**Kick-off: electric standing wheelchair and gait trainer**

Rehabilitation clinics and their dealers ask for one chair that drives a patient to the therapy room, raises him from sitting to standing, and then moves with him while he practises walking. It goes into our catalogue at 500 a year.

**The user**
- Weighs up to 100 kg; inside leg 750 to 850 mm.
- Standing, the chair must be able to carry his whole weight, with his hands free.
- Rise of at least 300 mm, within 20 s.
- A walking lane at least 250 mm wide between parts of the chair.

**Driving**
- 6 km/h on the level. Seated, it climbs 8 degrees and parks there without power. Standing use is for level floors only.
- It mustn't fall over backwards on the ramp.
- 25.2 V supply, 500 W of drive power; 5 km and 20 lifts on a charge.

**Size and mass**
- Drives straight through a doorway 800 mm clear; at most 1200 mm long, and 2300 mm high when raised.
- 34 kg, with whatever holds the user. Therapists load it into vans.

**Loads**
- 500 N down on each armrest and on the hand control, and 300 N on each foot support.
- Armrest test to ISO 7176-8: 760 N, 15 degrees outward.

**Safety**
- A power failure must not drop the user, and a flat battery must not leave him standing.

**Environment**
Indoors, with short trips outside; wiped down daily.

**Cost**
Factory cost of about 2,800 euros, including bought parts. With 500 a year, tooling must earn its place.

**Means**
We have a general metalworking shop with sheet, machining, welding and assembly, and printers for prototypes. Regular suppliers do castings, forgings, mouldings, springs, coatings, woodwork, upholstery, textiles, electronics, batteries and standard drives.

---

**1. What the numbers ask**

The user weighs 981 N. I take the chair at 39 kg, so 139 kg rolls. On 8 degrees each drive wheel needs 139 × 9.81 × sin 8° × 0.127 / 2 = 12 N m, and about 14 N m with rolling drag. The armrest test sets the upper frame: 760 N far forward, partly sideways.

**2. Hang the walker, and take the seat away**

A seat that pushes from below fills the space where the legs must swing. I hang the user from two overhead arms, with eyes at 2020 mm, in a vest with leg straps. Each arm takes 490 N, about 200 mm ahead of its first slot. That is 98 N m on a slotted 38 × 12 section, or 35 MPa; with the hook in the front eye it is 45, against a yield of about 240. A 32 mm top rod braces the uprights against sway. The weight runs from webbing to webbing, not through the vest's mesh.

**3. Swinging arms, and a seat that folds itself**

A telescopic column behind the back would need the full rise as its stroke, and guides that carry the user some 230 mm ahead of them. Instead, a lift bar and a levelling link on each side carry the upper frame. The bar is 468 mm long between its pivots, and 250 mm of actuator stroke raises the eyes about 365 mm. The two aren't quite a parallelogram, so the back leans 8 degrees when seated and stands upright when raised.

The seat hinges on the upper frame. A 195 mm link ties each rail to a fixed stay, so the lift itself folds the seat down. This saves a drive, which serves the cost aim.

The test load on an armrest gives 760 N × 460 mm = 350 N m at the hip. The bars react it over about 44 mm, so each fork must stand 8 kN.

**4. Two actuators that can't run back**

One actuator in the middle would be strong enough, but the user stands there. Two go outside the arms. Raised, the eyes move 1.55 mm per millimetre of stroke. With 13 kg of frame, each pushes 113 × 9.81 × 1.55 / 2 = 860 N.

- A 2.6 N m gear motor, 1:1 gears and a Tr14 × 3 screw give 2.6 × 0.97 × 0.38 × 2π / 0.003 = 2,000 N.
- 300 rpm gives 15 mm/s, so a full lift takes 17 s.
- The screw's lead angle is 4.4 degrees. At an efficiency of 0.38 the friction angle is 7, so it locks itself at rest; if shaking moves it, the motors need brakes.
- The actuator's middle stands 42 mm outside the beam's sleeve. The 42CrMo4 stud sees 36 N m, about 95 MPa in its 16 mm seat.

**5. A base that is open in front**

Two 60 × 40 × 2 beams rise from the rear wheels to the posts that hold the knee pivots. One 60 × 60 cross tube joins them at the rear, and no frame member crosses the lane. The user puts about 270 N on each rear wheel; 438 mm ahead, at the actuator, the beam sees 120 N m, or 19 MPa, and about 26 at half height. Softened welds yield at about 110, which leaves room for kerb shocks. Each 620 mm beam weighs 0.64 kg in 6061 and would weigh 1.9 kg in steel, so the mass target picks aluminium.

Front drive would put motors and cables beside the walking feet. I drive the rear wheels and put 178 mm casters in front. The footplates fold up; disc springs and friction washers hold them there.

**6. Ramps, and falling backwards**

Each wheel has a 250 W brushless motor and a 35:1 planetary reducer: 0.53 × 35 × 0.9 = 16.7 N m against 14. With 36:1 the chair would reach only 5.98 km/h, and less on squashed tyres. A spring-applied 1 N m brake holds 35 N m at the wheel. The units lie in line with the axle; a right-angle gear would lose more power.

Small anti-tip wheels sit 230 mm behind the axle and 36 mm over the floor. They clear the foot of an 8 degree ramp and land at 9.3 degrees of pitch.

**7. Armrests cut from thick plate**

The frames are 18 mm plate, milled to 12 where the forks and the hand control need it. The pad's screws enter from the side, because the top edge is in tension. At the rear slot the ISO load gives about 100 MPa from bending, 17 from the slot and 65 from the sideways part: 180 in all, against a yield of about 240.

**8. Power, cables, and the way down**

- A 25.2 V, 15.6 Ah lithium pack holds 393 Wh and weighs 2.4 kg. Five kilometres at 27 N of drag is 38 Wh at the wheels, and 20 lifts at 9 A for 17 s take 21 Wh, so losses and lowering have ample room.
- The hand control's cables run under the right armrest, round the hip, through the arm's cover and the beam, and through the cross tube into the battery tray. Draw cords are laid in the beams first.
- The lift keys feed relays and transistors through limit switches that are closed at rest. A released key or a broken core stops a motor.
- A small back-up battery and a red button lower both sides in about 20 s. A 5 mm hex key winds down a failed actuator.

**Making it at 500 a year**

- Struts, posts, uprights, armrests, rails and overhead arms: laser-cut plate, drilled and partly milled. They need no tooling.
- Beams, cross tube, lift bars and actuator tubes: sawn sections. Lift bars are then milled and reamed.
- Mudguards, tray and pad plates: bent 5052 sheet.
- Rims: A356, gravity die cast, heat-treated and turned, because a spoked rim wastes too much solid stock.
- Housings, guards, collars, control box and footplates: moulded, with draft and leaning notches so that the moulds need few slides.
- Cushions: moulded foam, cored from behind. Harness: a mesh vest and straight lengths of webbing, sewn.
- Wheel motors: bought as stator and rotor, in turned housings of our own.
- Lift motors, reducers, brakes, lead screws, controller, battery, buckles and bearings: bought.

**Assembly and service**

1. Weld beams, cross tube, gussets and stud sleeves; bolt on posts and struts.
2. Fit tray, controller, battery and control box.
3. Fit drives, mudguards, wheels, casters and footplates.
4. Pin bars and links to the posts; slide the covers on.
5. Build the upper frame with its seat, pin it to the arms, then join the seat links.
6. Shim the actuators, set them to equal length and pin them in.
7. Fit hand control and cables, with the control box off again for the plugs inside it, then backrest, overhead arms and harness. Test under load.

For service, each actuator comes off two studs, and each drive wheel off one screw behind its hub cap.

**Check against the brief**

- 100 kg, hands free: to be tested. The parts worked above have margin; welds, webbing and buckles need a proof load.
- Inside leg: straps are meant to set from 690 to 930 mm; to be tested on people.
- Rise and time: 365 mm against 300, and 17 s at rated speed against 20; met.
- Lane: 346 mm between the raised footplates' heels, and 298 mm with both casters turned inward, against 250; met.
- 6 km/h: 4500 / 35 = 128.6 rpm on 254 mm tyres gives 6.16. The rolling radius may shrink by 127 × (1 − 6 / 6.16) = 3 mm under load before 6 is lost; to be tested. Climb and parking: 16.7 against 14 N m, and 35 against 12; met.
- Tipping on the ramp: to be tested, once the seated balance angle is worked out. Raised, a tilt sensor is to bar driving beyond 3 degrees; to be tested.
- 25.2 V and 2 × 250 = 500 W: met. Range: to be tested.
- Doorway: 690 mm wide driving straight, of 800; met. Length 1149 mm of 1200 and raised height 2039 mm of 2300; met.
- 34 kg: missed. I estimate 39 kg. Five must come out of plates, drives and wheels; a weighed parts list has to show where. Lowered, it still stands about 1,680 mm high, so loading into vans has to be worked out.
- Armrest, control and footplate loads: to be tested. The armrest frame reaches 180 MPa in the ISO case.
- Power failure: brakes close and screws lock at rest; whether greased screws also hold under shaking is to be tested. Flat battery: back-up lowering to be tested.
- Short trips outside and daily wiping: to be tested.
- Cost: not costed; a priced parts list must show it, and whether moulds and dies pay at 500 a year. The motorless seat, untooled plates and bought drives serve it.

Weak spots that stay open:
- The folded seat hangs about 115 mm behind the hook line, so backward steps are short; its link and stay must be set out anew to fold it farther.
- With all the weight on the eyes, the chair balances at an estimated 10.5 degrees, little beyond the anti-tip wheels' 9.3. Landed, those wheels bear 216 mm behind the tyres' contact, where a place 130 mm behind the axle would give only 115; tilt tests with 100 kg hung up must include half height, where the eyes lie farther back, the chair balances at about 7 degrees and these wheels must catch it; if they don't, they must move back, by about 30 mm at most, so that they still clear the foot of the ramp.
- A caster turned outward stands 96 mm beyond the tyre; with both so, the chair is 882 mm wide and can jam in the doorway. It needs smaller casters with less trail.
- The gap at the seat link stays open to fingers, and needs a cover, still to be worked out. At the actuator, the housing ends 25 mm under the collar when seated, because a gap of 6 mm would crush a finger.
- There is no separate emergency button: the stick and main switch do that job. The switch lies behind the user, so he needs a button within reach.
- Bent sheet and sawn tube ends need their edges broken by hand.

The model that follows has neither the seat link's cover nor the saving in mass, and its release waits for both, for the open points above, and for the tests of speed and tilt.

design.py (build123d, millimetres) builds the pieces and their assembly, and ends with product, the parts list, where each made piece names the folder of its shop programs. Its other words: bodies: what moves as one, the first standing still; joins: how the copies of a body hold; joints: a tree, each at 0 in the pose drawn; stops: copies that meet at the end of a range; loops: pins that close a linkage; couples: gears, screws, belts and cables; rolls: how it runs on the floor; cables: drawn only; order: each copy with the way it comes from, and how far; show: about six seconds of the product at work; along: threaded on before the wire is fixed; slings: cloth or cord fast to two bodies; bends: pressed aside as the other moves; limbs: a latch, tab or flap that bends as part of its piece; carries: the load of its use; yearly: how many are made in a year; spec: the ratings, loads, sizes and flows of such a product; drives: what moves each axis; tools: tool points with their payload. Part 1 of 5:

FILE: design.py
"""Electric standing wheelchair and gait trainer, drawn with its lift raised.

x is forward and z up, with the origin on the floor under the rear axle; the user's right is -y.
A place in the side view is (x, z); Y_... is a distance from the middle plane.
"""
import math
from functools import cache

from build123d import *


def polar(r, angle, start=(0, 0)):
    return (start[0] + r * math.cos(math.radians(angle)), start[1] + r * math.sin(math.radians(angle)))


def step(start, angle, along, across=0):
    """The place that lies along a line at that angle, and across it to the left."""
    return polar(across, angle + 90, polar(along, angle, start))


def heading(a, b):
    return math.degrees(math.atan2(b[1] - a[1], b[0] - a[0]))


RIGHT, LEFT = SIDES = (-1, 1)
LEAD_IN = 0.5  # chamfer of bores, spigots and shaft ends
EDGE_BREAK = 0.3  # chamfer that the programs give the plates' cut edges, where a hand meets them
TIGHT = 0.005  # on the radius, where a bearing is pressed on (k5) or in (N7)
PLATE_T = 12  # posts, the armrest frames' tongues and the struts' roots
PITCH = {3: 0.5, 4: 0.7, 5: 0.8, 6: 1, 8: 1.25, 10: 1.5, 16: 1.5, 20: 1}  # M16 and M20 are fine threads
PILOT, CLINCH_HOLE = 2.3, {3: 4.2, 4: 5.4}  # for a 2.9 tapping screw, and for an M3 clinch standoff and an M4 clinch nut
RIVET_NUT, RIVET_HEAD = {4: (6, 10, 4.5), 5: (7, 12, 5.5)}, 1  # hole, length and thread; height of the countersunk head
SUNK_HEAD = 2.24  # diameters across, ISO 10642
CLEAR = {3: 3.4, 4: 4.5, 5: 5.5, 6: 6.6, 8: 9}
CLOSE = 8.2  # for an M8 screw that bears in its hole
SHUT_OFF = 3  # lean of a notch's sides in a moulding, where the mould's halves shut on each other

# Base frame. Places on a beam are (along it from the rear axle, across it upward).
TYRE_D, TYRE_W, Y_TYRE = 254, 54, 318
AXLE = (0, TYRE_D / 2)
BEAM_ANGLE, BEAM_START, BEAM_END = 36.5, 70, 690
BEAM_H, BEAM_W, BEAM_WALL, Y_BEAM = 60, 40, 2, 225  # width and wall
Y_BEAM_OUT = Y_BEAM + BEAM_W
TONGUE = BEAM_H / 2 - BEAM_WALL - 0.3  # half the height of the plates that slide into a beam
CROSS_AT, CROSS_W, CROSS_H, CROSS_WALL = 125, 60, BEAM_H, 2  # as deep as the beams, so that its top and bottom run into theirs
GUSSET_L, GUSSET_T, GUSSET_TOE = 70, 2, 5
CABLE_HOLE, Y_CABLE_HOLE, GROMMET_AT, GROMMET_HOLE, Y_GROMMET, TRAY_HOLE = 25, 135, 580, 16, 239, 33
STRUT_BOLTS = [(610, 17), (638, 17), (620, -17), (648, -17)]
MOTOR_PLATE_BOLTS = [(86, -14), (86, 14), (195, -14)]  # on washers on the bare beam, in close holes
MUD_SCREWS = [(164, 14), (195, 14)]
STUD_AT, STUD_SEAT, STUD_JOURNAL, STUD_THREADS = 545, 16, 12, (13, 16)
STUD_SLEEVE_D, STUD_SLEEVE_PROUD, STUD_FLATS, STUD_SOLID = 22, 3, 22, 10  # the tap drill runs on to so far short of the journal
PACKER_L, PACKER_H, PACKER_PIN, BEAM_PLUG_T = 46, 18, 4.5, 8
PACKERS = [((a[0] + b[0]) / 2, a[1]) for a, b in (STRUT_BOLTS[:2], STRUT_BOLTS[2:])]
PACKER_PINS = [(along, across + s * PACKER_PIN) for along, across in PACKERS for s in SIDES]


def on_beam(along, across=0):
    return step(AXLE, BEAM_ANGLE, along, across)


# Lift linkage
Y_ARM = Y_BEAM_OUT - BEAM_WALL - 1 - PLATE_T / 2  # post and packers slide into the beam with 1 mm to spare
Y_POST, Y_STRUT = Y_ARM - PLATE_T / 2, Y_BEAM - PLATE_T
PACKER_T = Y_POST - Y_BEAM - BEAM_WALL
KNEE, ARM_L, ARM_ANGLE = (530, 707), 468, 147.5
HIP = polar(ARM_L, ARM_ANGLE, KNEE)
KNEE_LINK, HIP_LINK = (KNEE[0] + 6, KNEE[1] + 40), (HIP[0] + 8, HIP[1] + 47)  # levelling link
LINK_L, LINK_ANGLE = math.dist(KNEE_LINK, HIP_LINK), heading(KNEE_LINK, HIP_LINK)
BAR_H, LINK_H, BAR_W, BAR_WALL, FORK_GAP, FORK_DEPTH, FORK_R, PIN_D = 30, 20, 20, 3, 14.5, 42, 5.5, 10
PIN_PLAY, PIN_EDGE, PIVOT_HEAD, PIVOT_THREAD, PIVOT_RELIEF = 0.03, 0.3, (16, 4, 13), 12, (6.4, 2)  # the head's diameter, height and flats; the relief's diameter and width
COVER_H, COVER_W, COVER_WALL, COVER_R, COVER_SHORT = 80, 50, 1, 5, 48
COVER_RISE = (COVER_H - BAR_H) / 2 - COVER_WALL
COVER_SCREWS = (130, ARM_L - 130)
GLIDE_AT, GLIDE_D, GLIDE_L = (74, -10), 8, 13  # a screw in each side of the cover holds a nylon glide, which steadies it on the levelling link
GUARD_L, GUARD_WALL, GUARD_DRAFT, GUARD_SCREW, GUARD_HOLE = 62, 2, 1, (-55, 15), 3.2
GUARD_SEAM, GUARD_VENT, GUARD_VENT_AT = 1, 4, (6, -9)  # the flank of the vee seam along each side
GUARD_NOTCH, GUARD_OPEN = (41, 67), 9  # width and length of the opening underneath, and how far it rises past the nose's middle
POST_SLOT_AT, POST_SLOT = 628, (37, 14)  # in its tongue, between the rows of bolts
POST_WINDOWS = [[(552, 573, 4), (578, 536, 6), (591, 546, 10), (586, 579, 5)],
                [(550, 583, 5), (585, 589, 5), (578, 638, 5), (544, 633, 5)],
                [(542, 642, 5), (576, 647, 5), (570, 686, 5), (537, 681, 5)]]

# Upper frame
ARMREST_TOP, ARMREST_STEP, ARMREST_SLOTS, ARMREST_SLOT = 1136, 462, (222, 319, 416), (76, 12)
TONGUE_END, TONGUE_DEPTH = {RIGHT: 740, LEFT: 590}, {RIGHT: (23, 16), LEFT: (23, 18)}  # the frame runs on under the pad, and on the right under the pod
ARMREST_T, TONGUE_FROM, EYES_BELOW = 18, 458, 1022  # the frame is milled down to PLATE_T on its tongue, and where the forks take it
ARMREST_SCREW_DROP, ROD_THREAD = 11, 22
PAD_START, PAD_L, PAD_W, PAD_H, PAD_PLATE_W, PAD_PLATE_T = 190, 405, 52, 25, 42, 2
PAD_X, PAD_TAB, PAD_TABS = PAD_START + PAD_L / 2, (16, 17), (-122, 122)  # width and depth of the pad plate's tabs, and their places from its middle
PAD_SPACER_D, PAD_SPACER_L = 10, 13
CLIPS_AT, CLIP_W, CLIP_H = (200, 330, 450), 14, 8
UPRIGHT_T, Y_UPRIGHT, UPRIGHT_BACK, UPRIGHT_FRONT, UPRIGHT_CHORD = 10, 206, 103, 147, 9
UPRIGHT_WINDOWS = [(1155, 34), (1252, 56), (1358, 56)]  # middle and height
STANDOFFS, STANDOFF_D, STANDOFF_L = [(130, 1045), (125, 1117)], 22, Y_POST - Y_UPRIGHT - UPRIGHT_T
TOP_ROD, ROD_D, ROD_BORE = (124, 1464), 16, 6.8
TOP_ROD_D, TOP_ROD_WALL, ROD_END_FLANGE, ROD_END_L, ROD_END_RELIEF = 32, 2, 4, 16, 24
MAST_BOLTS, MAST_T, MAST_W, MAST_ANGLE, MAST_TOP = [(63, 1528), (106, 1495)], 12, 38, 72.6, 2020  # thick enough not to buckle sideways
Y_MAST = Y_UPRIGHT - MAST_T
MAST_BEND = polar((MAST_TOP - MAST_BOLTS[0][1]) / math.sin(math.radians(MAST_ANGLE)), MAST_ANGLE, MAST_BOLTS[0])
MAST_EYES, EYE_D, MAST_SLOTS, MAST_SLOT = (290, 343), 16, (134, 263, 392), (92, 13)
BACK_BOTTOM, BACK_TOP, BACK_W, BACK_T = 1132, 1446, 364, (60, 31)
WEB_T, WEB_W, BELT_W, CLOTH_T, BACK_LAP = 1.5, 50, 38, 1, 100
CORE_SIZE, CORE_PITCH, CORE_DRAFT, BACK_CORES, SEAT_CORES, BACK_FACING, SEAT_FACING, PAN_VENT = (35, 320), 57, 4, 5, 6, 17, 26, 18  # channels run across the cushions' backs, under a facing of solid foam
BACK_AT = UPRIGHT_BACK + UPRIGHT_CHORD + 2 * WEB_T

# Seat. Places on it are (along the rail from its hinge, up from the hinge).
SEAT_PIVOT, SEAT_ANGLE = (138, 965), -81
RAIL_T, RAIL_H, RAIL_DROP, RAIL_KNEE, Y_RAIL = 8, 30, -108, 74, 196.8
SEAT_RODS, SEAT_PIN, RAIL_SLOTS = (88, 191, 432), 302, [(140, 70), (246, 78), (367, 98)]
SEAT_LINK_L, SEAT_LINK_W, SEAT_LINK_T, SEAT_LINK_ANGLE, Y_SEAT_LINK = 195, 24, 6, 2.5, 206
LINK_PIN_D, LINK_PIN_L, LINK_PIN_HEAD, LINK_PIN_THREAD = 8, 16, (16, 2, 14), 10  # the head's diameter, height and flats
SEAT_START, SEAT_L, SEAT_W, SEAT_T, PAN_T = 62, 396, 388, 60, 6
Y_PAN_SCREW = 165  # near the rails, where the seat's rods bend least


def on_seat(along, up=RAIL_DROP):
    return step(SEAT_PIVOT, SEAT_ANGLE, along, up)


STRUT_TOP = polar(SEAT_LINK_L, SEAT_LINK_ANGLE, on_seat(SEAT_PIN))
STRUT_WINDOWS = [[(556, 435, 5), (624, 378, 5), (624, 416, 5), (556, 476, 5)],
                 [(634, 370, 5), (701, 315, 5), (701, 348, 5), (634, 407, 5)],
                 [(711, 307, 5), (773, 256, 5), (773, 285, 5), (711, 339, 5)]]
TIE_DOWN = (803, 175)
LADDER_T, STAY_T, STAY_FROM, STEP_PLAY = 18, 8, 36, 0.3  # the strut is milled thinner at its root and foot, and thinner still on the seat's stay

# Actuators. z runs along the tube from the lower pin, x toward the motor.
ACTUATOR_FOOT, ACTUATOR_HEAD, Y_ACTUATOR, STROKE = on_beam(STUD_AT), (133, 1091), 310, 250
ACTUATOR_L, ACTUATOR_ANGLE = math.dist(ACTUATOR_FOOT, ACTUATOR_HEAD), heading(ACTUATOR_FOOT, ACTUATOR_HEAD)
GUIDE_W, SLEEVE_W, TUBE_WALL, SLEEVE_WALL, GUIDE_R, SLEEVE_R, GUIDE_TOP = 40, 45, 1.5, 1, 5, 6, 432
COLLAR_AT, COLLAR_H, COLLAR_RAMP, COLLAR_SLOPE = 426, 18, 8, 21
HEAD_BELOW, HEAD_ABOVE, HEAD_SPIGOT, HEAD_CHAMFER = 15, 15, 9, 1.5
HEAD_HOLLOWS, HEAD_HOLLOW = [(x, y) for x in (-14, 14) for y in (-14, 14)], (10, 32)
HOUSING_W, HOUSING_WALL = 61, 2
HOUSING_OUTLINE = [(-36, -36, 36), (36, -50, 50), (74, -18, 30), (74, 140, 14), (40, 151, 10), (-35, 151, 6), (-30, 130, 6),
                   (4, 112, 30), (18, 92, 30), (9, 56, 8), (-35, 52, 6)]  # its top lies 25 under the collar when seated, so that no finger is crushed
HOUSING_POSTS = [(56, -12), (-22, -12), (32, 141)]
FRONT_GATE, BACK_GATE, GATE_RELIEF = 11, 29, (8, 0.7)  # each half is gated on its rim at the lower end, and the other's rim is relieved there for the scar
MODULE, TEETH, BACKLASH, GEAR_W, GEAR_AT, GEAR_L, GEAR_BORE, GEAR_HUB, GEAR_PIN, GEAR_PIN_AT = 1, 44, 0.08, 5, 19, 11, 10, 17, 3, 7.8
GEAR_HOLES = (7, 14)  # diameter and radius of the holes in the web
MOTOR_OFFSET, MOTOR_D, MOTOR_L, MOTOR_PCD = MODULE * TEETH, 44, 97, 35
EYE_W, CASE_HALF, CASE_FLOOR, CASE_TOP, GEAR_COVER_T, SPIGOT_TOP = 30, 27, 14, 30, 6, 52
CASE_SCREWS = [(x, y) for x in (-22, 22) for y in (-22, 22)]
THRUST_BORE = 10  # bore of the shaft washer
THRUST_OD = 24  # outside diameter of the housing washer
THRUST_H = 9  # height
THRUST_HB = 11  # bore of the housing washer, clear of the shaft
THRUST_R = 0.3  # smallest corner radius of the washers
THRUST_BALL = 4.762  # ball diameter
THRUST_N = 10  # balls
GEAR_ROOM, THRUST_SEAT, MOTOR_PILOT, EYE_BELOW = MODULE * (TEETH + 2) + 2, THRUST_OD + 0.4, 22, 12
MOTOR_LUG = (22, 23, 76)  # where the lift motor's lead leaves it
THRUST_SHIM, HAND_KEY, HAND_KEY_HOLE, LEAD_EXIT, LEAD_EXIT_D = (15, 21, 0.5), 5, 7, 20, 6.4
SCREW_D, SCREW_LEAD, NUT_D, NUT_L, NUT_FLANGE, NUT_PCD, NUT_NOSE, PISTON_L, PUSH_WALL = 14, 3, 22, 25, 5, 31, 20, 30, 1.5
NUT_AT = SPIGOT_TOP + STROKE
MOTOR_AT, THRUST_FLOOR = CASE_TOP + GEAR_COVER_T, GEAR_AT - THRUST_H - THRUST_SHIM[2]
PLUG_L, PLUG_FLANGE, PLUG_BORE, PISTON_BORE, PISTON_THREAD, HEAD_BORE, ROD_END = 16, 2, NUT_D + 0.3, NUT_D + 0.2, 13, NUT_D + 0.2, 10
MAGNET_D, MAGNET_T, MAGNET_HOLE, MAGNET_FLOOR, PUSH_THREAD, PUSH_HOLE = 5, 2, 5.1, NUT_D / 2 + 2.1, 22, 4.2
PUSH_L = ACTUATOR_L - ROD_END - NUT_AT - NUT_FLANGE
TUBE_SCREW_AT, SLEEVE_SCREW_AT = 44, -HEAD_BELOW - HEAD_SPIGOT / 2
PLUG_SCREW, LEAD_HOLE, LEAD_HOLE_AT = 8, 4, 12.5
SLEEVE_L = ACTUATOR_L - HEAD_BELOW - COLLAR_AT - COLLAR_RAMP

# Wheel drives. z runs outward along the axle from the motor plate's inner face, x toward the release lever.
MOTOR_PLATE_T, LEVER_T, LEVER_ANGLE, REDUCTION = 10, 6, -45, 35
Y_DRIVE = Y_BEAM_OUT - BEAM_WALL - MOTOR_PLATE_T
REDUCER_D, REDUCER_PCD, PILOT_D, OUTPUT_D = 120, 108, 68, 17
CAN_D, CAN_L, CAN_PCD, STATOR_D, STATOR_AT, BULKHEAD, BRAKE_PCD, YOKE_AT, YOKE_SCREWS = 86, 82, 78, 70, -56, -36, 48, -18, (54, 67)
MOTOR_CABLE_AT, MOTOR_CABLE_D, GLAND, YOKE_SLOT, YOKE_TONGUE, CAN_THREADS, SHAFT_FLAT, WHEEL_KEY, KEY_L = 25, 9, 16, (22, 29), (14, 4), (11, 8), (3, -21), (5, 2.3), 22
CAN_WAIST, BRAKE_LEAD_AT, BRAKE_LEAD_D, BRAKE_LEAD_HOLE, YOKE_SEAL_T = 76, BULKHEAD + 6, 3.5, 6.8, 5
MOTOR_SEAT, CAP_BOSS, WAVE_H, ROTOR_HOLES = 26.02, 7, 1.4, (10, 12.5)  # the outer rings slip into their seats; diameter and radius of the holes in the rotor's hub
BULKHEAD_WEB, BULKHEAD_RECESS = 6, (16, 32)  # its thickness between these radii
REAR_BEARING = CAP_BOSS - CAN_L - 8
RIM_D, RIM_SEAT, RIM_BORE, RIM_HALF, HUB_D, SPOKE_W, SPOKE_BACK, CAP_D, HUB_FACE, HUB_BACK = 184, 172, 164.5, 23, 76, 52, 13, 52, 16, -10
# The anti-tip wheels are 36 over the floor: they clear the foot of an 8 degree ramp, and land at 9.3 degrees of pitch, before the chair balances, seated or raised. At half height it balances sooner, and they must catch it.
ANTI_TIP, ANTI_TIP_D, ANTI_TIP_SLEEVE, ANTI_TIP_W = (-230, 61.3), 50, 12, 20
CAP_PLAY, CAP_RING, CAP_GROOVE, CAP_HOLE, CAP_HOLE_AT = 0.2, (48.7, 1.8), (49, 2.4, 3.5), 3, 17  # an O-ring holds the hub cap, and a hook in the hole draws it with about 60 N
MUD_TOP, MUD_FRONT, MUD_BEND, MUD_R, MUD_SWEEP, MUD_W, MUD_T = 286, 178, -15, 150, 50, 74, 1.5
MUD_SLOTS, MUD_SLOT, MUD_SLOT_AT = [30 + 26 * k for k in range(6)], (48, 8, 65), 40

# Casters and footplates
CASTER_D, CASTER_W, Y_CASTER, SWIVEL_X, TRAIL = 178, 44, 295, 712, 57
CASTER_AXLE = (SWIVEL_X - TRAIL, CASTER_D / 2)
CASTER_RIM_D, CASTER_SEAT, CASTER_BORE, CASTER_HALF, CASTER_HUB_D, CASTER_HUB_W = 108, 99, 92, 17, 30, 40
FORK_T, FORK_W, CROWN_L, CROWN_H, CROWN_TOP = 5, 50, 40, 14, 200
HEAD_D, HEAD_BOTTOM, HEAD_TOP, UPPER_BEARING, BLOCK_BOTTOM, BLOCK_TOP = 36, 206, 270, 246, 210, 256
BLOCK_REACH = Y_CASTER - Y_BEAM
FOOT_X, Y_FOOT, FOOT_Z, FOOT_BOLT, HINGE_W, HINGE_SLOT, FOOT_EYE = 796.5, 196, 205, (15, 20), 45, 15.6, 11
HINGE_CHEEK, HINGE_SLEEVE, SLEEVE_BORE, HINGE_NUT_AT = PLATE_T / 2 + 1.6, 12, 12.1, HINGE_W / 2 + 1
DISC_OD, DISC_ID, DISC_T, DISC_SET = 16, 8.2, 0.6, 0.75  # DIN 2093 B, 1.05 high when free and 380 N as set
DOWEL_D, DOWEL_L, BLOCK_DOWELS = 6, 20, [(FOOT_X + s * FOOT_BOLT[0], 245) for s in SIDES]  # set the swivel upright and take its tilting moment
STEM_D, STEM_FLATS, STEM_THREAD, BLOCK_THREAD = 12, 17, (67.5, 81.5), 17
FOOT_PIN_HOLE, FOOT_THREAD, HINGE_R, HINGE_BRIDGE, HINGE_TOP = 8.1, 10, 8, 17, 29
FOOT_BACK, FOOT_FRONT, FOOT_REACH, FOOT_H, FOOT_WALL, FOOT_SCREWS = -51, 97, -188, 20, 3, (-70, -150)
FOOT_RIBS, FOOT_RIB, FOOT_RIB_R, FOOT_SLOT_END = (-160, -125, -90, -55), (2.2, 1.5), 0.8, -172  # a rib's thickness at its root and its tip

# Battery and controls. x runs along the beams from the rear axle, z up across them.
TRAY_AT, TRAY_L, TRAY_T, TRAY_REAR, Y_TRAY_SCREWS = 120, 80, 1.5, 11, (-180, -85, 85, 180)
BATTERY_AT, BATTERY_L, BATTERY_W, BATTERY_H, BATTERY_BOTTOM, BATTERY_SCREWS = 118, 156, 400, 50, 122, (98, 142)
BATTERY_TOP, BATTERY_CAP, SEAM = BATTERY_BOTTOM + BATTERY_H, 8, 0.8
BOX_AT, BOX_L, BOX_W, BOX_H, BOX_WALL, BOX_DRAFT, BOX_GAP, BOX_SCREW, BOX_NOTCHES = 124, 90, 230, 91.5, 2, 1, 0.8, (20, 12), (-45, -12, 12, 45)  # the gap under the rim keeps the gate's scar off the battery
BOX_NOTCH = (7, 22, 3)  # width, height and corner radius
CHASSIS_L, CHASSIS_W, CHASSIS_T, CHASSIS_H, Y_CHASSIS_SCREW, CHASSIS_WINDOW = 64, 225, 2, 20, 98, (34, 140, 6)
BOARD_L, BOARD_W, BOARD_T, BOARD_AT, Y_SPEED_SOCKET, SENSOR_OFFSET = 72, 176, 1.6, 10, 27, 19.5
BOARD_HOLES = [(x, y) for x in (-26, 26) for y in (-82, 0, 82)]
BACKUP_SIZE, BACKUP_AT, Y_BACKUP, BACKUP_SCREWS, BACKUP_THREAD, Y_BACKUP_SOCKET = (34, 80, 22), 57.5, 30, (-30, 30), 8, -27
BUTTON_BARREL, BUTTON_HEAD, BUTTON_D, BUTTON_TRAVEL, BUTTON_THREAD, BUTTON_DEPTH, BUTTON_TABS, BUTTON_TAB_L, BUTTON_NUT = 16, (18, 2), 12, 2.5, 15, 26, (-4, 0, 4), 7, (18, 3)
SWITCH_AT, Y_SWITCH, SWITCH_SCREW = 59, -95, 32
MODULE_L, MODULE_W, MODULE_H, PLUG_OUT, Y_MOTOR_PLUG, SOCKET_AT, BATTERY_PLUG_AT = 56, 150, 42, 12, 55, 26, 58
PLUG_FORMS = {"Battery plug": (20, [0]), "Supply plug": (18, [0]), "Motor plug right": (22, [0, 90]), "Motor plug left": (22, [0, 140]), "Feed plug": (14, [0]), "Bus plug": (8, [0])}  # diameter and keys
POD_X, POD_SCREWS, STICK_AT = 703, (-15, 25), 56

# Harness
HOOK_WIRE, HOOK_L, HOOK_TOP_R, HOOK_BOTTOM_R, HOOK_GATE, RING_WIRE, RING_H = 8, 110, 9, 15, 45, 5, 40
Y_HOOK = Y_MAST + MAST_T / 2
HOOK_AT = MAST_TOP - EYE_D / 2 + HOOK_TOP_R - math.sqrt(HOOK_TOP_R ** 2 - (MAST_T / 2) ** 2) + 0.02
RING_AT = HOOK_AT - (HOOK_L - 2 * HOOK_WIRE) + RING_WIRE / 2 - RING_H
VEST_BACK, VEST_L, VEST_W, VEST_T, VEST_BOTTOM, VEST_H = 180, 272, 300, 2, 1000, 325
VEST_R, VEST_LAP = (15, 45), 60  # back and front corners; each front flap reaches so far past the middle
VEST_X, VEST_FRONT, BELTS_AT = VEST_BACK + VEST_L / 2, VEST_BACK + VEST_L, (1060, 1190)
BUCKLE_BARS, BUCKLE_BAR, NIP, LOOP_PLAY = 50, 4, 8.5, 0.05  # a third bar, so far behind the one that the webbing is drawn round, nips its tail
STRAP_W, STRAP_SPREAD, STRAP_LEAN, STRAP_BEND, STRAP_END, STRAP_TAIL = 46, 6, 5.4, 40, VEST_BOTTOM + 4, 200
ADJUSTER_BELOW, ADJUSTER_BARS = 210, (12, -4)
Y_STRAP, Y_LEG_STRAP = (VEST_W / 2 + layer * WEB_T for layer in (1.5, 2.5))  # the belts lie on the vest, the straps on the belts, and the leg straps on these
LEG_SPREAD, LEG_LAP, LEG_BUCKLE_AT, LEG_TAIL = 88, 85, 945, 100
LEG_DROP, LEG_WAY, LEG_SLANT, LEG_R = 110, (1, -7, -7), 104, 12  # round the thigh, to a crotch 800 over the floor
LEG_PAD_W, LEG_PAD_T, LEG_PAD_END = 80, 16, 90  # the pad runs so far up each slant
LAP_ANCHOR, LAP_PLATE_T, LAP_PLAY, LAP_BAR, LAP_DROP, LAP_TAIL = (195, 945), 2.5, 0.2, 30, 170, (145, 125)
Y_LAP = Y_UPRIGHT + UPRIGHT_T + LAP_PLAY + LAP_PLATE_T / 2
TAIL_L, TAIL_LEAN, TAIL_OUT = 190, 8, 24


# ---------------------------------------------------------------- sketch helpers

def rounded(corners, origin=(0, 0)):
    """A face through corners (x, y) or (x, y, fillet radius)."""
    points = [Vector(c[0] - origin[0], c[1] - origin[1]) for c in corners]
    runs = []
    for k, (p, c) in enumerate(zip(points, corners)):
        if len(c) < 3 or not c[2]:
            runs.append((p, None, p))
            continue
        a, b = (points[k - 1] - p).normalized(), (points[(k + 1) % len(points)] - p).normalized()
        half = math.acos(a.dot(b)) / 2
        runs.append((p + a * (c[2] / math.tan(half)), p + (a + b).normalized() * (c[2] / math.sin(half) - c[2]), p + b * (c[2] / math.tan(half))))
    return joined(runs)


def belt(circles, origin=(0, 0)):
    """A face whose edge runs anticlockwise round circles (x, y, radius), as a belt would; a negative radius is a hollow."""
    centres = [Vector(c[0] - origin[0], c[1] - origin[1]) for c in circles]
    normals = []
    for k, p in enumerate(centres):
        j = (k + 1) % len(centres)
        way = centres[j] - p
        normals.append(math.atan2(way.Y, way.X) - math.acos((circles[k][2] - circles[j][2]) / way.length))
    runs = []
    for k, (p, (_, _, r)) in enumerate(zip(centres, circles)):
        a, b = normals[k - 1], normals[k]
        sweep = (b - a) % math.tau if r > 0 else -((a - b) % math.tau)
        first, middle, last = (p + Vector(math.cos(t), math.sin(t)) * r for t in (a, a + sweep / 2, b))
        runs.append((first, middle if r and (last - first).length > 1e-6 else None, last))
    return joined(runs)


def joined(runs):
    edges = []
    for (first, middle, last), following in zip(runs, runs[1:] + runs[:1]):
        if middle is not None:
            edges.append(Edge.make_three_point_arc(first, middle, last))
        if (following[0] - last).length > 1e-6:
            edges.append(Edge.make_line(last, following[0]))
    face = Face(Wire(edges))
    return face if face.normal_at().Z > 0 else -face


def oblong(w, h, r=0, at=(0, 0)):
    return rounded([(at[0] + x * w / 2, at[1] + y * h / 2, r) for x, y in ((-1, -1), (1, -1), (1, 1), (-1, 1))])


def rim_notch(w, h, r=0):
    """A notch that rises h from a moulding's rim, and narrows to w."""
    mouth = w / 2 + h * math.tan(math.radians(SHUT_OFF))
    return rounded([(-mouth, 0), (mouth, 0), (w / 2, h, r), (-w / 2, h, r)])


def walk(start, angle, moves, t):
    """The middle line of a strip t thick: a move is a length, or a bend (degrees to the left, inside radius). Gives the place and heading after each."""
    stations = [(start, angle)]
    for move in moves:
        if isinstance(move, tuple):
            r = math.copysign(move[1] + t / 2, move[0])
            start, angle = step(step(start, angle, 0, r), angle + move[0], 0, -r), angle + move[0]
        else:
            start = polar(move, angle, start)
        stations.append((start, angle))
    return stations


def strip(start, angle, moves, t):
    """The section of a bent strip, as a face."""
    stations, edges = walk(start, angle, moves, t), []
    for side in (-t / 2, t / 2):
        for move, (p, a), (q, b) in zip(moves, stations, stations[1:]):
            if isinstance(move, tuple):
                m, c = walk(p, a, [(move[0] / 2, move[1])], t)[1]
                edges.append(Edge.make_three_point_arc(step(p, a, 0, side), step(m, c, 0, side), step(q, b, 0, side)))
            else:
                edges.append(Edge.make_line(step(p, a, 0, side), step(q, b, 0, side)))
    edges += [Edge.make_line(step(p, a, 0, -t / 2), step(p, a, 0, t / 2)) for p, a in (stations[0], stations[-1])]
    face = Face(Wire.combine(edges)[0])
    return face if face.normal_at().Z > 0 else -face


def half_section(corners):
    """A turned piece's half section through (radius, z) or (radius, z, fillet)."""
    return Plane.XZ * rounded(corners)


def turned(corners):
    return Solid.revolve(half_section(corners), 360, Axis.Z)


def shifted(places, origin):
    return [(x - origin[0], z - origin[1]) for x, z in places]


@cache
def drill_hole(d, depth):
    """A blind hole down from z = 0, which ends in the drill's point."""
    return turned([(0, 0), (d / 2, 0), (d / 2, -depth), (0, -depth - 0.3 * d)])


@cache
def tapped(d, depth, drilled=0):
    """A blind thread down from z = 0, with its tap drill three pitches deeper or as deep as given."""
    core, floor = round(d - PITCH[d], 1) / 2, -max(drilled, depth + 3 * PITCH[d])
    return turned([(0, 0), (d / 2, 0), (d / 2, -depth), (core, -depth), (core, floor), (0, floor - 0.6 * core)])


@cache
def seat_bore(d, t):
    """A reamed hole through a plate t thick, with a lead-in at both ends."""
    r = d / 2
    return turned([(0, 0), (r + LEAD_IN, 0), (r, LEAD_IN), (r, t - LEAD_IN), (r + LEAD_IN, t), (0, t)])


@cache
def countersunk(d, depth):
    """A clearance hole down from z = 0 for an ISO 10642 screw."""
    r, head = CLEAR[d] / 2, SUNK_HEAD * d / 2
    return turned([(0, 0), (head, 0), (r, r - head), (r, -depth), (0, -depth)])


@cache
def rivet_hole(d, depth):
    """A countersunk hole down from z = 0 for a blind rivet nut."""
    r = RIVET_NUT[d][0] / 2
    return turned([(0, 0), (r + RIVET_HEAD, 0), (r, -RIVET_HEAD), (r, -depth), (0, -depth)])


UP, DOWN = (Align.CENTER, Align.CENTER, Align.MIN), (Align.CENTER, Align.CENTER, Align.MAX)
CUT = Mode.SUBTRACT


def mirrored(part, plane=Plane.XY):
    with BuildPart() as other:
        add(part.mirror(plane))
    return other.part


def sleeve(outside, bore, length):
    """A turned distance sleeve with broken edges."""
    a, b, c = bore / 2, outside / 2, 0.3
    with BuildPart() as part:
        revolve(half_section([(a, 0), (b - c, 0), (b, c), (b, length - c), (b - c, length), (a, length)]), Axis.Z)
    return part.part


def box_tube(h, w, wall, r, start, end):
    """Box section along x, h along y and w along z."""
    return Solid.extrude(Plane.YZ.offset(start) * Face(oblong(h, w, r).outer_wire(), [oblong(h - 2 * wall, w - 2 * wall, max(r - wall, 0)).outer_wire()]), (end - start, 0, 0))


# ---------------------------------------------------------------- base frame

def make_beam_right():
    """x along the beam, y across it, z outward from its middle."""
    with BuildPart() as beam:
        add(box_tube(BEAM_H, BEAM_W, BEAM_WALL, BEAM_WALL, BEAM_START, BEAM_END))
        with Locations(*STRUT_BOLTS):
            Cylinder(CLEAR[8] / 2, BEAM_W, align=DOWN, mode=CUT)
        with Locations((CROSS_AT, 0)):
            Cylinder(CABLE_HOLE / 2, BEAM_W, align=DOWN, mode=CUT)  # into the cross tube
        with Locations(*MOTOR_PLATE_BOLTS):
            Cylinder(CLOSE / 2, BEAM_W, align=UP, mode=CUT)
        with Locations(*MUD_SCREWS):
            Cylinder(CLEAR[6] / 2, BEAM_W, align=UP, mode=CUT)
        with Locations((STUD_AT, 0)):
            Hole(STUD_SLEEVE_D / 2 + 0.1)
        with Locations(Location((GROMMET_AT, 0, Y_GROMMET - Y_BEAM - BEAM_W / 2), (90, 0, 0))):
            Cylinder(GROMMET_HOLE / 2, BEAM_H, align=UP, mode=CUT)
    return beam.part


def make_beam_left():
    return mirrored(make_beam_right())


def make_cross_tube():
    with BuildPart() as tube:
        add(box_tube(CROSS_W, CROSS_H, CROSS_WALL, CROSS_WALL, -Y_BEAM, Y_BEAM))
        with Locations(*[(y, 0) for y in Y_TRAY_SCREWS]):
            with Locations((0, 0, CROSS_H / 2)):
                add(rivet_hole(5, CROSS_WALL), mode=CUT)
        with Locations(*[(s * Y_CABLE_HOLE, 0) for s in SIDES]):
            Cylinder(CABLE_HOLE / 2, CROSS_H, align=UP, mode=CUT)
    return tube.part


def make_gusset():
    """Ties a beam to the cross tube in the plane of their tops, and of their bottoms"""
    with BuildPart() as gusset:
        extrude(rounded([(0, 0), (GUSSET_L, 0), (GUSSET_L, GUSSET_TOE), (GUSSET_TOE, GUSSET_L), (0, GUSSET_L)]), GUSSET_T)
    return gusset.part


STUD_SLEEVE_L = BEAM_W + 2 * STUD_SLEEVE_PROUD


def make_stud_sleeve():
    """Welded through the beam, so that the foot stud is clamped and bears over its whole seat"""
    with BuildPart() as tube:
        Cylinder(STUD_SLEEVE_D / 2, STUD_SLEEVE_L, align=UP)
        add(seat_bore(STUD_SEAT, STUD_SLEEVE_L), mode=CUT)
    return tube.part


STRUT_ORIGIN = on_beam(*STRUT_BOLTS[0])
# Each step is milled to the left of a line through a place, at an angle, and leaves that thickness.
STRUT_STEPS = {"root": (on_beam(0, -BEAM_H / 2 - STEP_PLAY), BEAM_ANGLE, PLATE_T), "stay": (on_beam(0, STAY_FROM), BEAM_ANGLE, STAY_T), "foot": ((FOOT_X, BLOCK_TOP + STEP_PLAY), 180, PLATE_T)}


def left_of(place, angle, origin):
    return rounded([step(place, angle, *p) for p in ((-100, 0), (800, 0), (800, 400), (-100, 400))], origin)


def strut_blank():
    with BuildPart() as strut:
        extrude(belt([(*STRUT_TOP, 14), (405, 422, -97), (567, 486, 60), (765, 234, -9), (778, 200, 4), (782, 185, -4), (*TIE_DOWN, 16), (803, 254, 16), (444, 448, 107)], STRUT_ORIGIN), LADDER_T)
        for window in STRUT_WINDOWS:
            extrude(rounded(window, STRUT_ORIGIN), LADDER_T, mode=CUT)
    return strut.part


def make_cross_strut_right():
    """One plate crosses the beam: its stay carries the seat link, its ladder the caster, and it ends in the tie-down eye. z runs outward from its inner face."""
    with BuildPart() as strut:
        add(strut_blank())
        for place, angle, t in STRUT_STEPS.values():
            extrude(Pos(Z=t) * left_of(place, angle, STRUT_ORIGIN), LADDER_T, mode=CUT)
        with Locations(*shifted([on_beam(*b) for b in STRUT_BOLTS] + [(FOOT_X + s * FOOT_BOLT[0], FOOT_Z + FOOT_BOLT[1]) for s in SIDES], STRUT_ORIGIN)):
            Hole(CLEAR[8] / 2)
        with Locations(*shifted(BLOCK_DOWELS, STRUT_ORIGIN)):
            add(seat_bore(DOWEL_D + 0.03, PLATE_T), mode=CUT)
        with Locations(*shifted([TIE_DOWN], STRUT_ORIGIN)):
            Hole(12 / 2)
        with Locations(*shifted([STRUT_TOP], STRUT_ORIGIN)):
            add(seat_bore(8, STAY_T), mode=CUT)
    return strut.part


def make_cross_strut_left():
    return mirrored(make_cross_strut_right())


def make_post():
    with BuildPart() as post:
        extrude(belt([(*on_beam(600, 3 - TONGUE), 3), (*on_beam(715, 28 - TONGUE), 28), (548, 695, 30), (*KNEE_LINK, 15), (*KNEE, 15), (510, 676, -17),
                      (*on_beam(BEAM_END, TONGUE + 6), -6), (*on_beam(600, TONGUE - 3), 3)], KNEE), PLATE_T)
        extrude(rounded([on_beam(BEAM_END + a, TONGUE + b) for a, b in ((0, -2), (12, -2), (12, 5), (0, 5))], KNEE), PLATE_T)  # stops on the beam's end
        for window in POST_WINDOWS:
            extrude(rounded(window, KNEE), PLATE_T, mode=CUT)
        extrude(rounded([(*on_beam(*p), 8) for p in ((662, -13), (682, -13), (682, 13), (654, 13))], KNEE), PLATE_T, mode=CUT)
        with BuildSketch():
            with Locations(*shifted([on_beam(POST_SLOT_AT)], KNEE)):
                SlotOverall(*POST_SLOT, rotation=BEAM_ANGLE)
        extrude(amount=PLATE_T, mode=CUT)
        with Locations(*shifted([on_beam(*b) for b in STRUT_BOLTS], KNEE)):
            Hole(8 / 2)  # M8
        with Locations(*shifted([on_beam(*p) for p in PACKER_PINS], KNEE)):
            Hole(GEAR_PIN / 2)
        with Locations(*shifted([KNEE, KNEE_LINK], KNEE)):
            add(seat_bore(PIN_D + 2, PLATE_T), mode=CUT)
    return post.part


def make_packer():
    """Fills the beam between its inner wall and the post, so that the bolts can't crush it. It is pinned to the post and goes in with it"""
    with BuildPart() as packer:
        Box(PACKER_L, PACKER_H, PACKER_T, align=UP)
        with GridLocations(STRUT_BOLTS[1][0] - STRUT_BOLTS[0][0], 0, 2, 1):
            Hole(CLEAR[8] / 2)
        with GridLocations(0, 2 * PACKER_PIN, 1, 2):
            Hole(GEAR_PIN / 2)
    return packer.part


def make_beam_plug():
    """Closes the beam's top beside the post, and is slit to go over the cables; the lower end stays open as a drain"""
    with BuildPart() as plug:
        Box(BEAM_H - 2 * BEAM_WALL + 0.8, PACKER_T + 0.8, BEAM_PLUG_T, align=UP)
        with BuildSketch():
            SlotOverall(14, 6)
            Rectangle(1, PACKER_T, align=(Align.CENTER, Align.MIN))
        extrude(amount=BEAM_PLUG_T, mode=CUT)
    return plug.part


def make_motor_plate():
    with BuildPart() as plate:
        with BuildSketch():
            Circle(REDUCER_D / 2)
            add(rounded([on_beam(0, -TONGUE), (*on_beam(210, -TONGUE), 6), (*on_beam(210, TONGUE), 6), on_beam(0, TONGUE)], AXLE))
            add(belt([(*AXLE, 27), (*ANTI_TIP, 12)], AXLE))
            Circle(PILOT_D / 2 + 0.25, mode=CUT)
            add(belt([(*polar(r, heading(AXLE, ANTI_TIP), AXLE), half) for r, half in ((75, 10), (190, 5))], AXLE), mode=CUT)
            add(rounded([(*on_beam(*p), 6) for p in ((102, -17), (180, -17), (180, 3), (153, 3), (153, 17), (102, 17))], AXLE), mode=CUT)
        extrude(amount=MOTOR_PLATE_T)
        with PolarLocations(CAN_PCD / 2, 4):
            Hole(CLEAR[4] / 2)
        with PolarLocations(REDUCER_PCD / 2, 6, 15):
            Hole(5 / 2)  # M5
        with Locations(*shifted([ANTI_TIP, *[on_beam(*b) for b in MOTOR_PLATE_BOLTS]], AXLE)):
            Hole(8 / 2)  # M8
        with Locations(*shifted([on_beam(*b) for b in MUD_SCREWS], AXLE)):
            Hole(6 / 2)  # M6
    return plate.part


def make_anti_tip_sleeve():
    """The anti-tip wheel runs on it; the axle screw clamps it to the motor plate"""
    return sleeve(ANTI_TIP_SLEEVE, CLOSE, ANTI_TIP_W)


MUD_CURVE = [MUD_FRONT - MUD_BEND, (MUD_SWEEP, MUD_R)]
MUD_SKIRT = [(MUD_FRONT, MUD_TOP - 2 * MUD_T), (MUD_BEND + 4, MUD_TOP - 2 * MUD_T), (MUD_BEND + 4, MUD_TOP - 8), (-52, MUD_TOP - 8, 120), (-122, 234, 3), (-104, 216, 3), (-50, 244, 100),
             (100, 244, 15), (124, 219, 10), (MUD_FRONT, 258, 8)]


def make_mudguard_right():
    """Its skirt lies on the beam at z = 0; the top reaches outward over the tyre and is rolled down behind it."""
    with BuildPart() as guard:
        extrude(rounded(MUD_SKIRT), MUD_T)
        extrude(Plane.YZ.offset(MUD_BEND + 4) * strip((MUD_TOP - 2 * MUD_T, MUD_T / 2), 0, [(90, MUD_T)], MUD_T), MUD_FRONT - MUD_BEND - 4)
        extrude(Pos(Z=2 * MUD_T) * strip((MUD_FRONT, MUD_TOP - MUD_T / 2), 180, MUD_CURVE, MUD_T), MUD_W - 2 * MUD_T)
        with BuildSketch(Plane.XZ.offset(-MUD_TOP)):
            with Locations(*[(x, MUD_SLOT_AT) for x in MUD_SLOTS]):
                SlotOverall(*MUD_SLOT)
        extrude(amount=MUD_T, mode=CUT)
        with Locations(*[on_beam(*b) for b in MUD_SCREWS]):
            Cylinder(CLEAR[6] / 2, MUD_T, align=UP, mode=CUT)
    return guard.part


def make_mudguard_left():
    return mirrored(make_mudguard_right())


def stud(seat, boss, journal):
    """An actuator's pin: a seat in the frame below z = 0, a flange and boss, and the journal; a screw in each end."""
    a, b, c, top = STUD_SEAT / 2 - 0.015, STUD_JOURNAL / 2 - 0.02, LEAD_IN, boss + journal
    with BuildPart() as pin:
        revolve(half_section([(0, -seat), (a - c, -seat), (a, c - seat), (a, 0), (12.5, 0), (12.5, 3), (9, 6.5), (9, boss), (b, boss), (b, top - c), (b - c, top), (0, top)]), Axis.Z)
        with GridLocations(STUD_FLATS + 4, 0, 2, 1):
            Box(4, 20, boss, align=UP, mode=CUT)  # for a spanner
        with Locations((0, 0, top)):
            add(tapped(6, STUD_THREADS[0]), mode=CUT)
        with Locations(Location((0, 0, -seat), (180, 0, 0))):
            add(tapped(8, STUD_THREADS[1], seat + boss - STUD_SOLID), mode=CUT)
    return pin.part


# Both seats are short of their bores, so that the screws draw the flanges tight.
Y_STUD_FLANGE, Y_STUD_END = Y_BEAM_OUT + STUD_SLEEVE_PROUD, Y_BEAM - STUD_SLEEVE_PROUD
FOOT_STUD = (STUD_SLEEVE_L - 0.5, Y_ACTUATOR - EYE_W / 2 - 1 - Y_STUD_FLANGE - 0.1, EYE_W + 2.2)
HEAD_STUD = (ARMREST_T - 0.5, Y_ACTUATOR - SLEEVE_W / 2 - 1 - Y_POST - ARMREST_T - 0.1, SLEEVE_W + 2.2)


def make_foot_stud():
    return stud(*FOOT_STUD)


def make_head_stud():
    return stud(*HEAD_STUD)


# ---------------------------------------------------------------- wheel drives

def make_motor_housing():
    r, waist, c, bore, seat = CAN_D / 2, CAN_WAIST / 2, LEAD_IN, STATOR_D / 2 + 0.025, MOTOR_SEAT / 2
    with BuildPart() as can:
        revolve(half_section([(PILOT_D / 2 + c, 0), (r - c, 0), (r, -c), (r, -15), (waist, -25), (waist, -60), (r, -70), (r, c - CAN_L), (r - c, -CAN_L), (bore + c, -CAN_L), (bore, c - CAN_L),
                              (bore, STATOR_AT), (33, STATOR_AT), (33, BULKHEAD - 12), (13 + c, BULKHEAD - 12), (seat, BULKHEAD - 12 + c), (seat, BULKHEAD - 4), (11, BULKHEAD - 4),
                              (11, BULKHEAD), (PILOT_D / 2, BULKHEAD), (PILOT_D / 2, -c)]), Axis.Z)
        with BuildSketch(Plane.XY.offset(BULKHEAD - BULKHEAD_WEB)):
            Circle(BULKHEAD_RECESS[1])
            Circle(BULKHEAD_RECESS[0], mode=CUT)
        extrude(amount=BULKHEAD_WEB - 12, mode=CUT)
        extrude(Plane.YZ.offset(25) * oblong(YOKE_SLOT[0], 2 * YOKE_SLOT[1]), 25, mode=CUT)  # for the release yoke
        with PolarLocations(CAN_PCD / 2, 4, 45):
            add(tapped(4, CAN_THREADS[0]), mode=CUT)
        with Locations(Location((0, 0, -CAN_L), (180, 0, 0))):
            with PolarLocations(CAN_PCD / 2, 4, 45):
                add(tapped(3, CAN_THREADS[1]), mode=CUT)
        with Locations((0, 0, BULKHEAD)):
            with PolarLocations(BRAKE_PCD / 2, 3, 60):
                Cylinder(3 / 2, 12, align=DOWN, mode=CUT)  # M3
        with Locations((0, 0, BRAKE_LEAD_AT)):
            Cylinder(BRAKE_LEAD_HOLE / 2, r, rotation=(0, -90, 0), align=UP, mode=CUT)  # the brake's lead
    return can.part


def make_yoke_seal():
    """Closed-cell EPDM, squeezed into the housing's slot and round the yoke's tongue; z runs along the tongue and y along the axle."""
    (w, h), grip = YOKE_SLOT, 1.2
    with BuildPart() as seal:
        extrude(oblong(w + 2 * grip, h + 2 * grip, 0.5, (0, -h / 2)), YOKE_SEAL_T)
        extrude(oblong(YOKE_TONGUE[0] - grip, YOKE_TONGUE[1] - grip / 3, 0.5, (0, YOKE_AT)), YOKE_SEAL_T, mode=CUT)
    return seal.part


def make_motor_cap():
    """z = 0 lies on the housing's end; the spigot points to +z. The rear bearing floats in the boss, on a wave washer."""
    r, c, spigot, seat, floor = CAN_D / 2, LEAD_IN, STATOR_D / 2, MOTOR_SEAT / 2, REAR_BEARING + CAN_L - WAVE_H
    with BuildPart() as cap:
        revolve(half_section([(0, -4), (r - 1, -4), (r, -3), (r, 0), (spigot, 0), (spigot, 3 - c), (spigot - c, 3), (16, 3), (16, CAP_BOSS), (13 + c, CAP_BOSS), (seat, CAP_BOSS - c), (seat, floor), (0, floor)]), Axis.Z)
        with PolarLocations(CAN_PCD / 2, 4, 45):
            Hole(CLEAR[3] / 2)
        with Locations((-MOTOR_CABLE_AT, 0)):
            Hole(GLAND / 2)  # M16 x 1.5
    return cap.part


def make_rotor_shaft():
    c, front, back = LEAD_IN, BULKHEAD - 12, REAR_BEARING + 8
    with BuildPart() as shaft:
        revolve(half_section([(0, 16), (3.99 - c, 16), (3.99, 16 - c), (3.99, -38), (5 - c, -38), (5 + TIGHT, -38 - c), (5 + TIGHT, front), (6.5, front), (6.5, STATOR_AT + 3), (22, STATOR_AT + 3), (22, STATOR_AT + 1),
                              (19.98, STATOR_AT + 1), (19.98, STATOR_AT - 11 + c), (19.98 - c, STATOR_AT - 11), (6.5, STATOR_AT - 11), (6.5, back), (5 + TIGHT, back), (5 + TIGHT, back - 7.5 + c), (5 - c, back - 7.5), (0, back - 7.5)]), Axis.Z)
        with Locations((SHAFT_FLAT[0] + 2, 0, SHAFT_FLAT[1])):
            Box(4, 10, 40, align=UP, mode=CUT)  # the flat that drives the brake hub and the sun wheel
        with PolarLocations(ROTOR_HOLES[1], 6):
            Hole(ROTOR_HOLES[0] / 2)
    return shaft.part


def make_release_lever():
    holes = [polar(r, LEVER_ANGLE) for r in YOKE_SCREWS]
    with BuildPart() as lever:
        extrude(belt([(*holes[0], 7), (51, -54, 9), (163, -60, 3), (163, -48, 3), (62, -35, -10)]), LEVER_T)
        with Locations(*holes):
            Hole(CLEAR[4] / 2)
    return lever.part

def rim_windows():
    """The three openings between the spokes."""
    with BuildSketch() as windows:
        Circle(RIM_BORE / 2 - 1)
        Circle(HUB_D / 2, mode=CUT)
        with PolarLocations(RIM_D / 4, 3, 60):
            Rectangle(RIM_D / 2, SPOKE_W, mode=CUT)
        fillet(windows.vertices(), 5)
    return windows.sketch


def rim_panels():
    with BuildSketch() as panels:
        with PolarLocations(59, 3, 60):
            RectangleRounded(42, SPOKE_W - 16, 4)
    return panels.sketch


def make_drive_rim():
    a, b, h, c, hub = RIM_D / 2, RIM_SEAT / 2, RIM_HALF, LEAD_IN, OUTPUT_D / 2
    with BuildPart() as rim:
        revolve(half_section([(hub, HUB_FACE), (CAP_D / 2, HUB_FACE), (CAP_D / 2, h - c), (CAP_D / 2 + c, h), (a - 1, h), (a, h - 1), (a, h - 4), (b, h - 4.5), (b, 4.5 - h), (a, 4 - h), (a, 1 - h), (a - 1, -h),
                              (RIM_BORE / 2 + 0.9, -h), (RIM_BORE / 2, SPOKE_BACK, 3), (34, SPOKE_BACK), (29, 8), (17, 8, 3), (16, HUB_BACK), (hub + c, HUB_BACK), (hub, HUB_BACK + c)]), Axis.Z)
        extrude(Pos(Z=h) * rim_windows(), -(h - SPOKE_BACK + 3), taper=2, mode=CUT)
        extrude(Pos(Z=h) * rim_panels(), -6, taper=3, mode=CUT)
        with Locations((hub, 0)):
            Box(2 * WHEEL_KEY[1], WHEEL_KEY[0], 60, mode=CUT)  # DIN 6885 keyway
    return rim.part


def make_hub_cap():
    r, (d, w, z) = (CAP_D - CAP_PLAY) / 2, CAP_GROOVE
    with BuildPart() as cap:
        revolve(half_section([(0, 10.5), (r - 5, 10.5), (r, 8), (r, 1), (r - 0.4, 0), (r - 3, 0), (r - 3, 6), (r - 5, 8.5), (0, 8.5)]), Axis.Z)
        revolve(Plane.XZ * oblong(4, w, 0, (d / 2 + 2, z)), Axis.Z, mode=CUT)
        with Locations((0, CAP_HOLE_AT)):
            Hole(CAP_HOLE / 2)
    return cap.part


# ---------------------------------------------------------------- casters and footplates

def block_plan(grow=0):
    return belt([(FOOT_X - SWIVEL_X - HINGE_W / 2, -BLOCK_REACH, 0), (FOOT_X - SWIVEL_X + HINGE_W / 2 + grow, -BLOCK_REACH, 0), (62, -38, 45 + grow), (0, 0, 14 + grow), (37, -46, -25)])


BLOCK_POCKET = [(31, -8, 7), (46, -41, -28), (81, -39, 7), (96, -39, 7), (62, -38, 41), (31, -1, 7)]
BLOCK_HOLLOW, BLOCK_HOLLOW_AT = (12, 38), (FOOT_X - SWIVEL_X, 12 - BLOCK_REACH)  # between the screws


def make_caster_block_left():
    """The swivel axis is z; the arm curves forward and inward to the strut."""
    c, seat = LEAD_IN, 14 - TIGHT
    with BuildPart() as block:
        extrude(Pos(Z=BLOCK_BOTTOM) * block_plan(), BLOCK_TOP - BLOCK_BOTTOM)
        with Locations((0, 0, HEAD_BOTTOM)):
            Cylinder(HEAD_D / 2, HEAD_TOP - HEAD_BOTTOM, align=UP)
        fillet([e for e in block.edges().filter_by(Axis.Z) if abs(math.hypot(e.center().X, e.center().Y) - HEAD_D / 2) < 0.01 and abs(e.center().Y) > 5], 9)
        extrude(Pos(Z=BLOCK_BOTTOM) * belt(BLOCK_POCKET), BLOCK_TOP - BLOCK_BOTTOM - 4, mode=CUT)
        revolve(half_section([(0, HEAD_BOTTOM), (14 + c, HEAD_BOTTOM), (seat, HEAD_BOTTOM + c), (seat, HEAD_BOTTOM + 8), (12, HEAD_BOTTOM + 8), (12, UPPER_BEARING), (seat, UPPER_BEARING),
                              (seat, HEAD_TOP - c), (14 + c, HEAD_TOP), (0, HEAD_TOP)]), Axis.Z, mode=CUT)  # seats of two 6001 bearings
        with Locations(*[Location((FOOT_X - SWIVEL_X + s * FOOT_BOLT[0], -BLOCK_REACH, FOOT_Z + FOOT_BOLT[1]), (90, 0, 0)) for s in SIDES]):
            add(tapped(8, BLOCK_THREAD), mode=CUT)
        with Locations(*[Location((x - SWIVEL_X, -BLOCK_REACH, z), (90, 0, 0)) for x, z in BLOCK_DOWELS]):
            add(drill_hole(DOWEL_D, DOWEL_L / 2 + 1), mode=CUT)
        with Locations(Location((*BLOCK_HOLLOW_AT, BLOCK_BOTTOM), (180, 0, 0))):
            add(drill_hole(*BLOCK_HOLLOW), mode=CUT)
    return block.part


def make_caster_block_right():
    return mirrored(make_caster_block_left(), Plane.XZ)


def make_fork_leg():
    """The axle is the origin; a second hole below it takes a smaller wheel."""
    top, back, front = CROWN_TOP - CASTER_D / 2, TRAIL - CROWN_L / 2, TRAIL + CROWN_L / 2
    with BuildPart() as leg:
        extrude(belt([(0, -28, 11), (32, -1, -20), (front - 25, 77, 25), (front, top, 0), (back, top, 0), (back - 25, 84, -25), (18, 6, 30)]), FORK_T)
        with BuildSketch():
            with Locations((45, 58), (19, 30)):
                SlotOverall(32, 12, rotation=47)
        extrude(amount=FORK_T, mode=CUT)
        with Locations((0, 0), (0, -28)):
            Hole(CLOSE / 2)
    return leg.part


def make_fork_crown():
    with BuildPart() as crown:
        Box(CROWN_L, FORK_W, CROWN_H, align=UP)
        add(seat_bore(STEM_D, CROWN_H), mode=CUT)
    return crown.part


def make_caster_stem():
    """z = 0 is under the fork's crown."""
    seat = STEM_THREAD[0] - 2.5
    with BuildPart() as stem:
        revolve(half_section([(0, -5), (9.5, -5), (10, -4.5), (10, 0), (STEM_D / 2 - 0.005, 0), (STEM_D / 2 - 0.005, seat - LEAD_IN), (5.5, seat), (5, seat), (5, STEM_THREAD[1] - 1), (4, STEM_THREAD[1]), (0, STEM_THREAD[1])]), Axis.Z)  # M10
        with Locations(*[(s * (STEM_FLATS / 2 + 2), 0, -2.5) for s in SIDES]):
            Box(4, 20, 5, mode=CUT)
    return stem.part


def make_swivel_collar():
    return sleeve(16.5, 12.2, HEAD_BOTTOM - CROWN_TOP)


def make_swivel_sleeve():
    return sleeve(16.5, 12.2, UPPER_BEARING - HEAD_BOTTOM - 8)


def make_axle_collar():
    return sleeve(12, CLOSE, (FORK_W - CASTER_HUB_W) / 2)


def make_axle_sleeve():
    return sleeve(12, CLOSE, CASTER_HUB_W - 14)


def caster_windows():
    """Three wide openings, and a narrow one in each split spoke."""
    with BuildSketch() as windows:
        Circle(CASTER_BORE / 2 - 0.3)
        Circle(CASTER_HUB_D / 2 + 4, mode=CUT)
        with PolarLocations(CASTER_RIM_D / 4, 3, 30):
            with GridLocations(0, 16, 1, 2):
                Rectangle(CASTER_RIM_D / 2, 5, mode=CUT)
        fillet(windows.vertices(), 2)
    return windows.sketch


def make_caster_rim():
    a, b, h, c, w = CASTER_RIM_D / 2, CASTER_SEAT / 2, CASTER_HALF, LEAD_IN, CASTER_HUB_W / 2
    half = [(9.5, w - 7), (11 - TIGHT, w - 7), (11 - TIGHT, w - c), (11 + c, w), (CASTER_HUB_D / 2, w), (CASTER_HUB_D / 2 + 0.6, 5, 3), (CASTER_BORE / 2, 5, 3), (CASTER_BORE / 2 + 0.5, h), (a - 1, h), (a, h - 1), (a, h - 3.5), (b, h - 3.9)]
    with BuildPart() as rim:
        revolve(half_section(half + [(p[0], -p[1], *p[2:]) for p in reversed(half)]), Axis.Z)  # seats of two 608 bearings
        extrude(caster_windows(), 8, both=True, taper=-1.5, mode=CUT)
    return rim.part
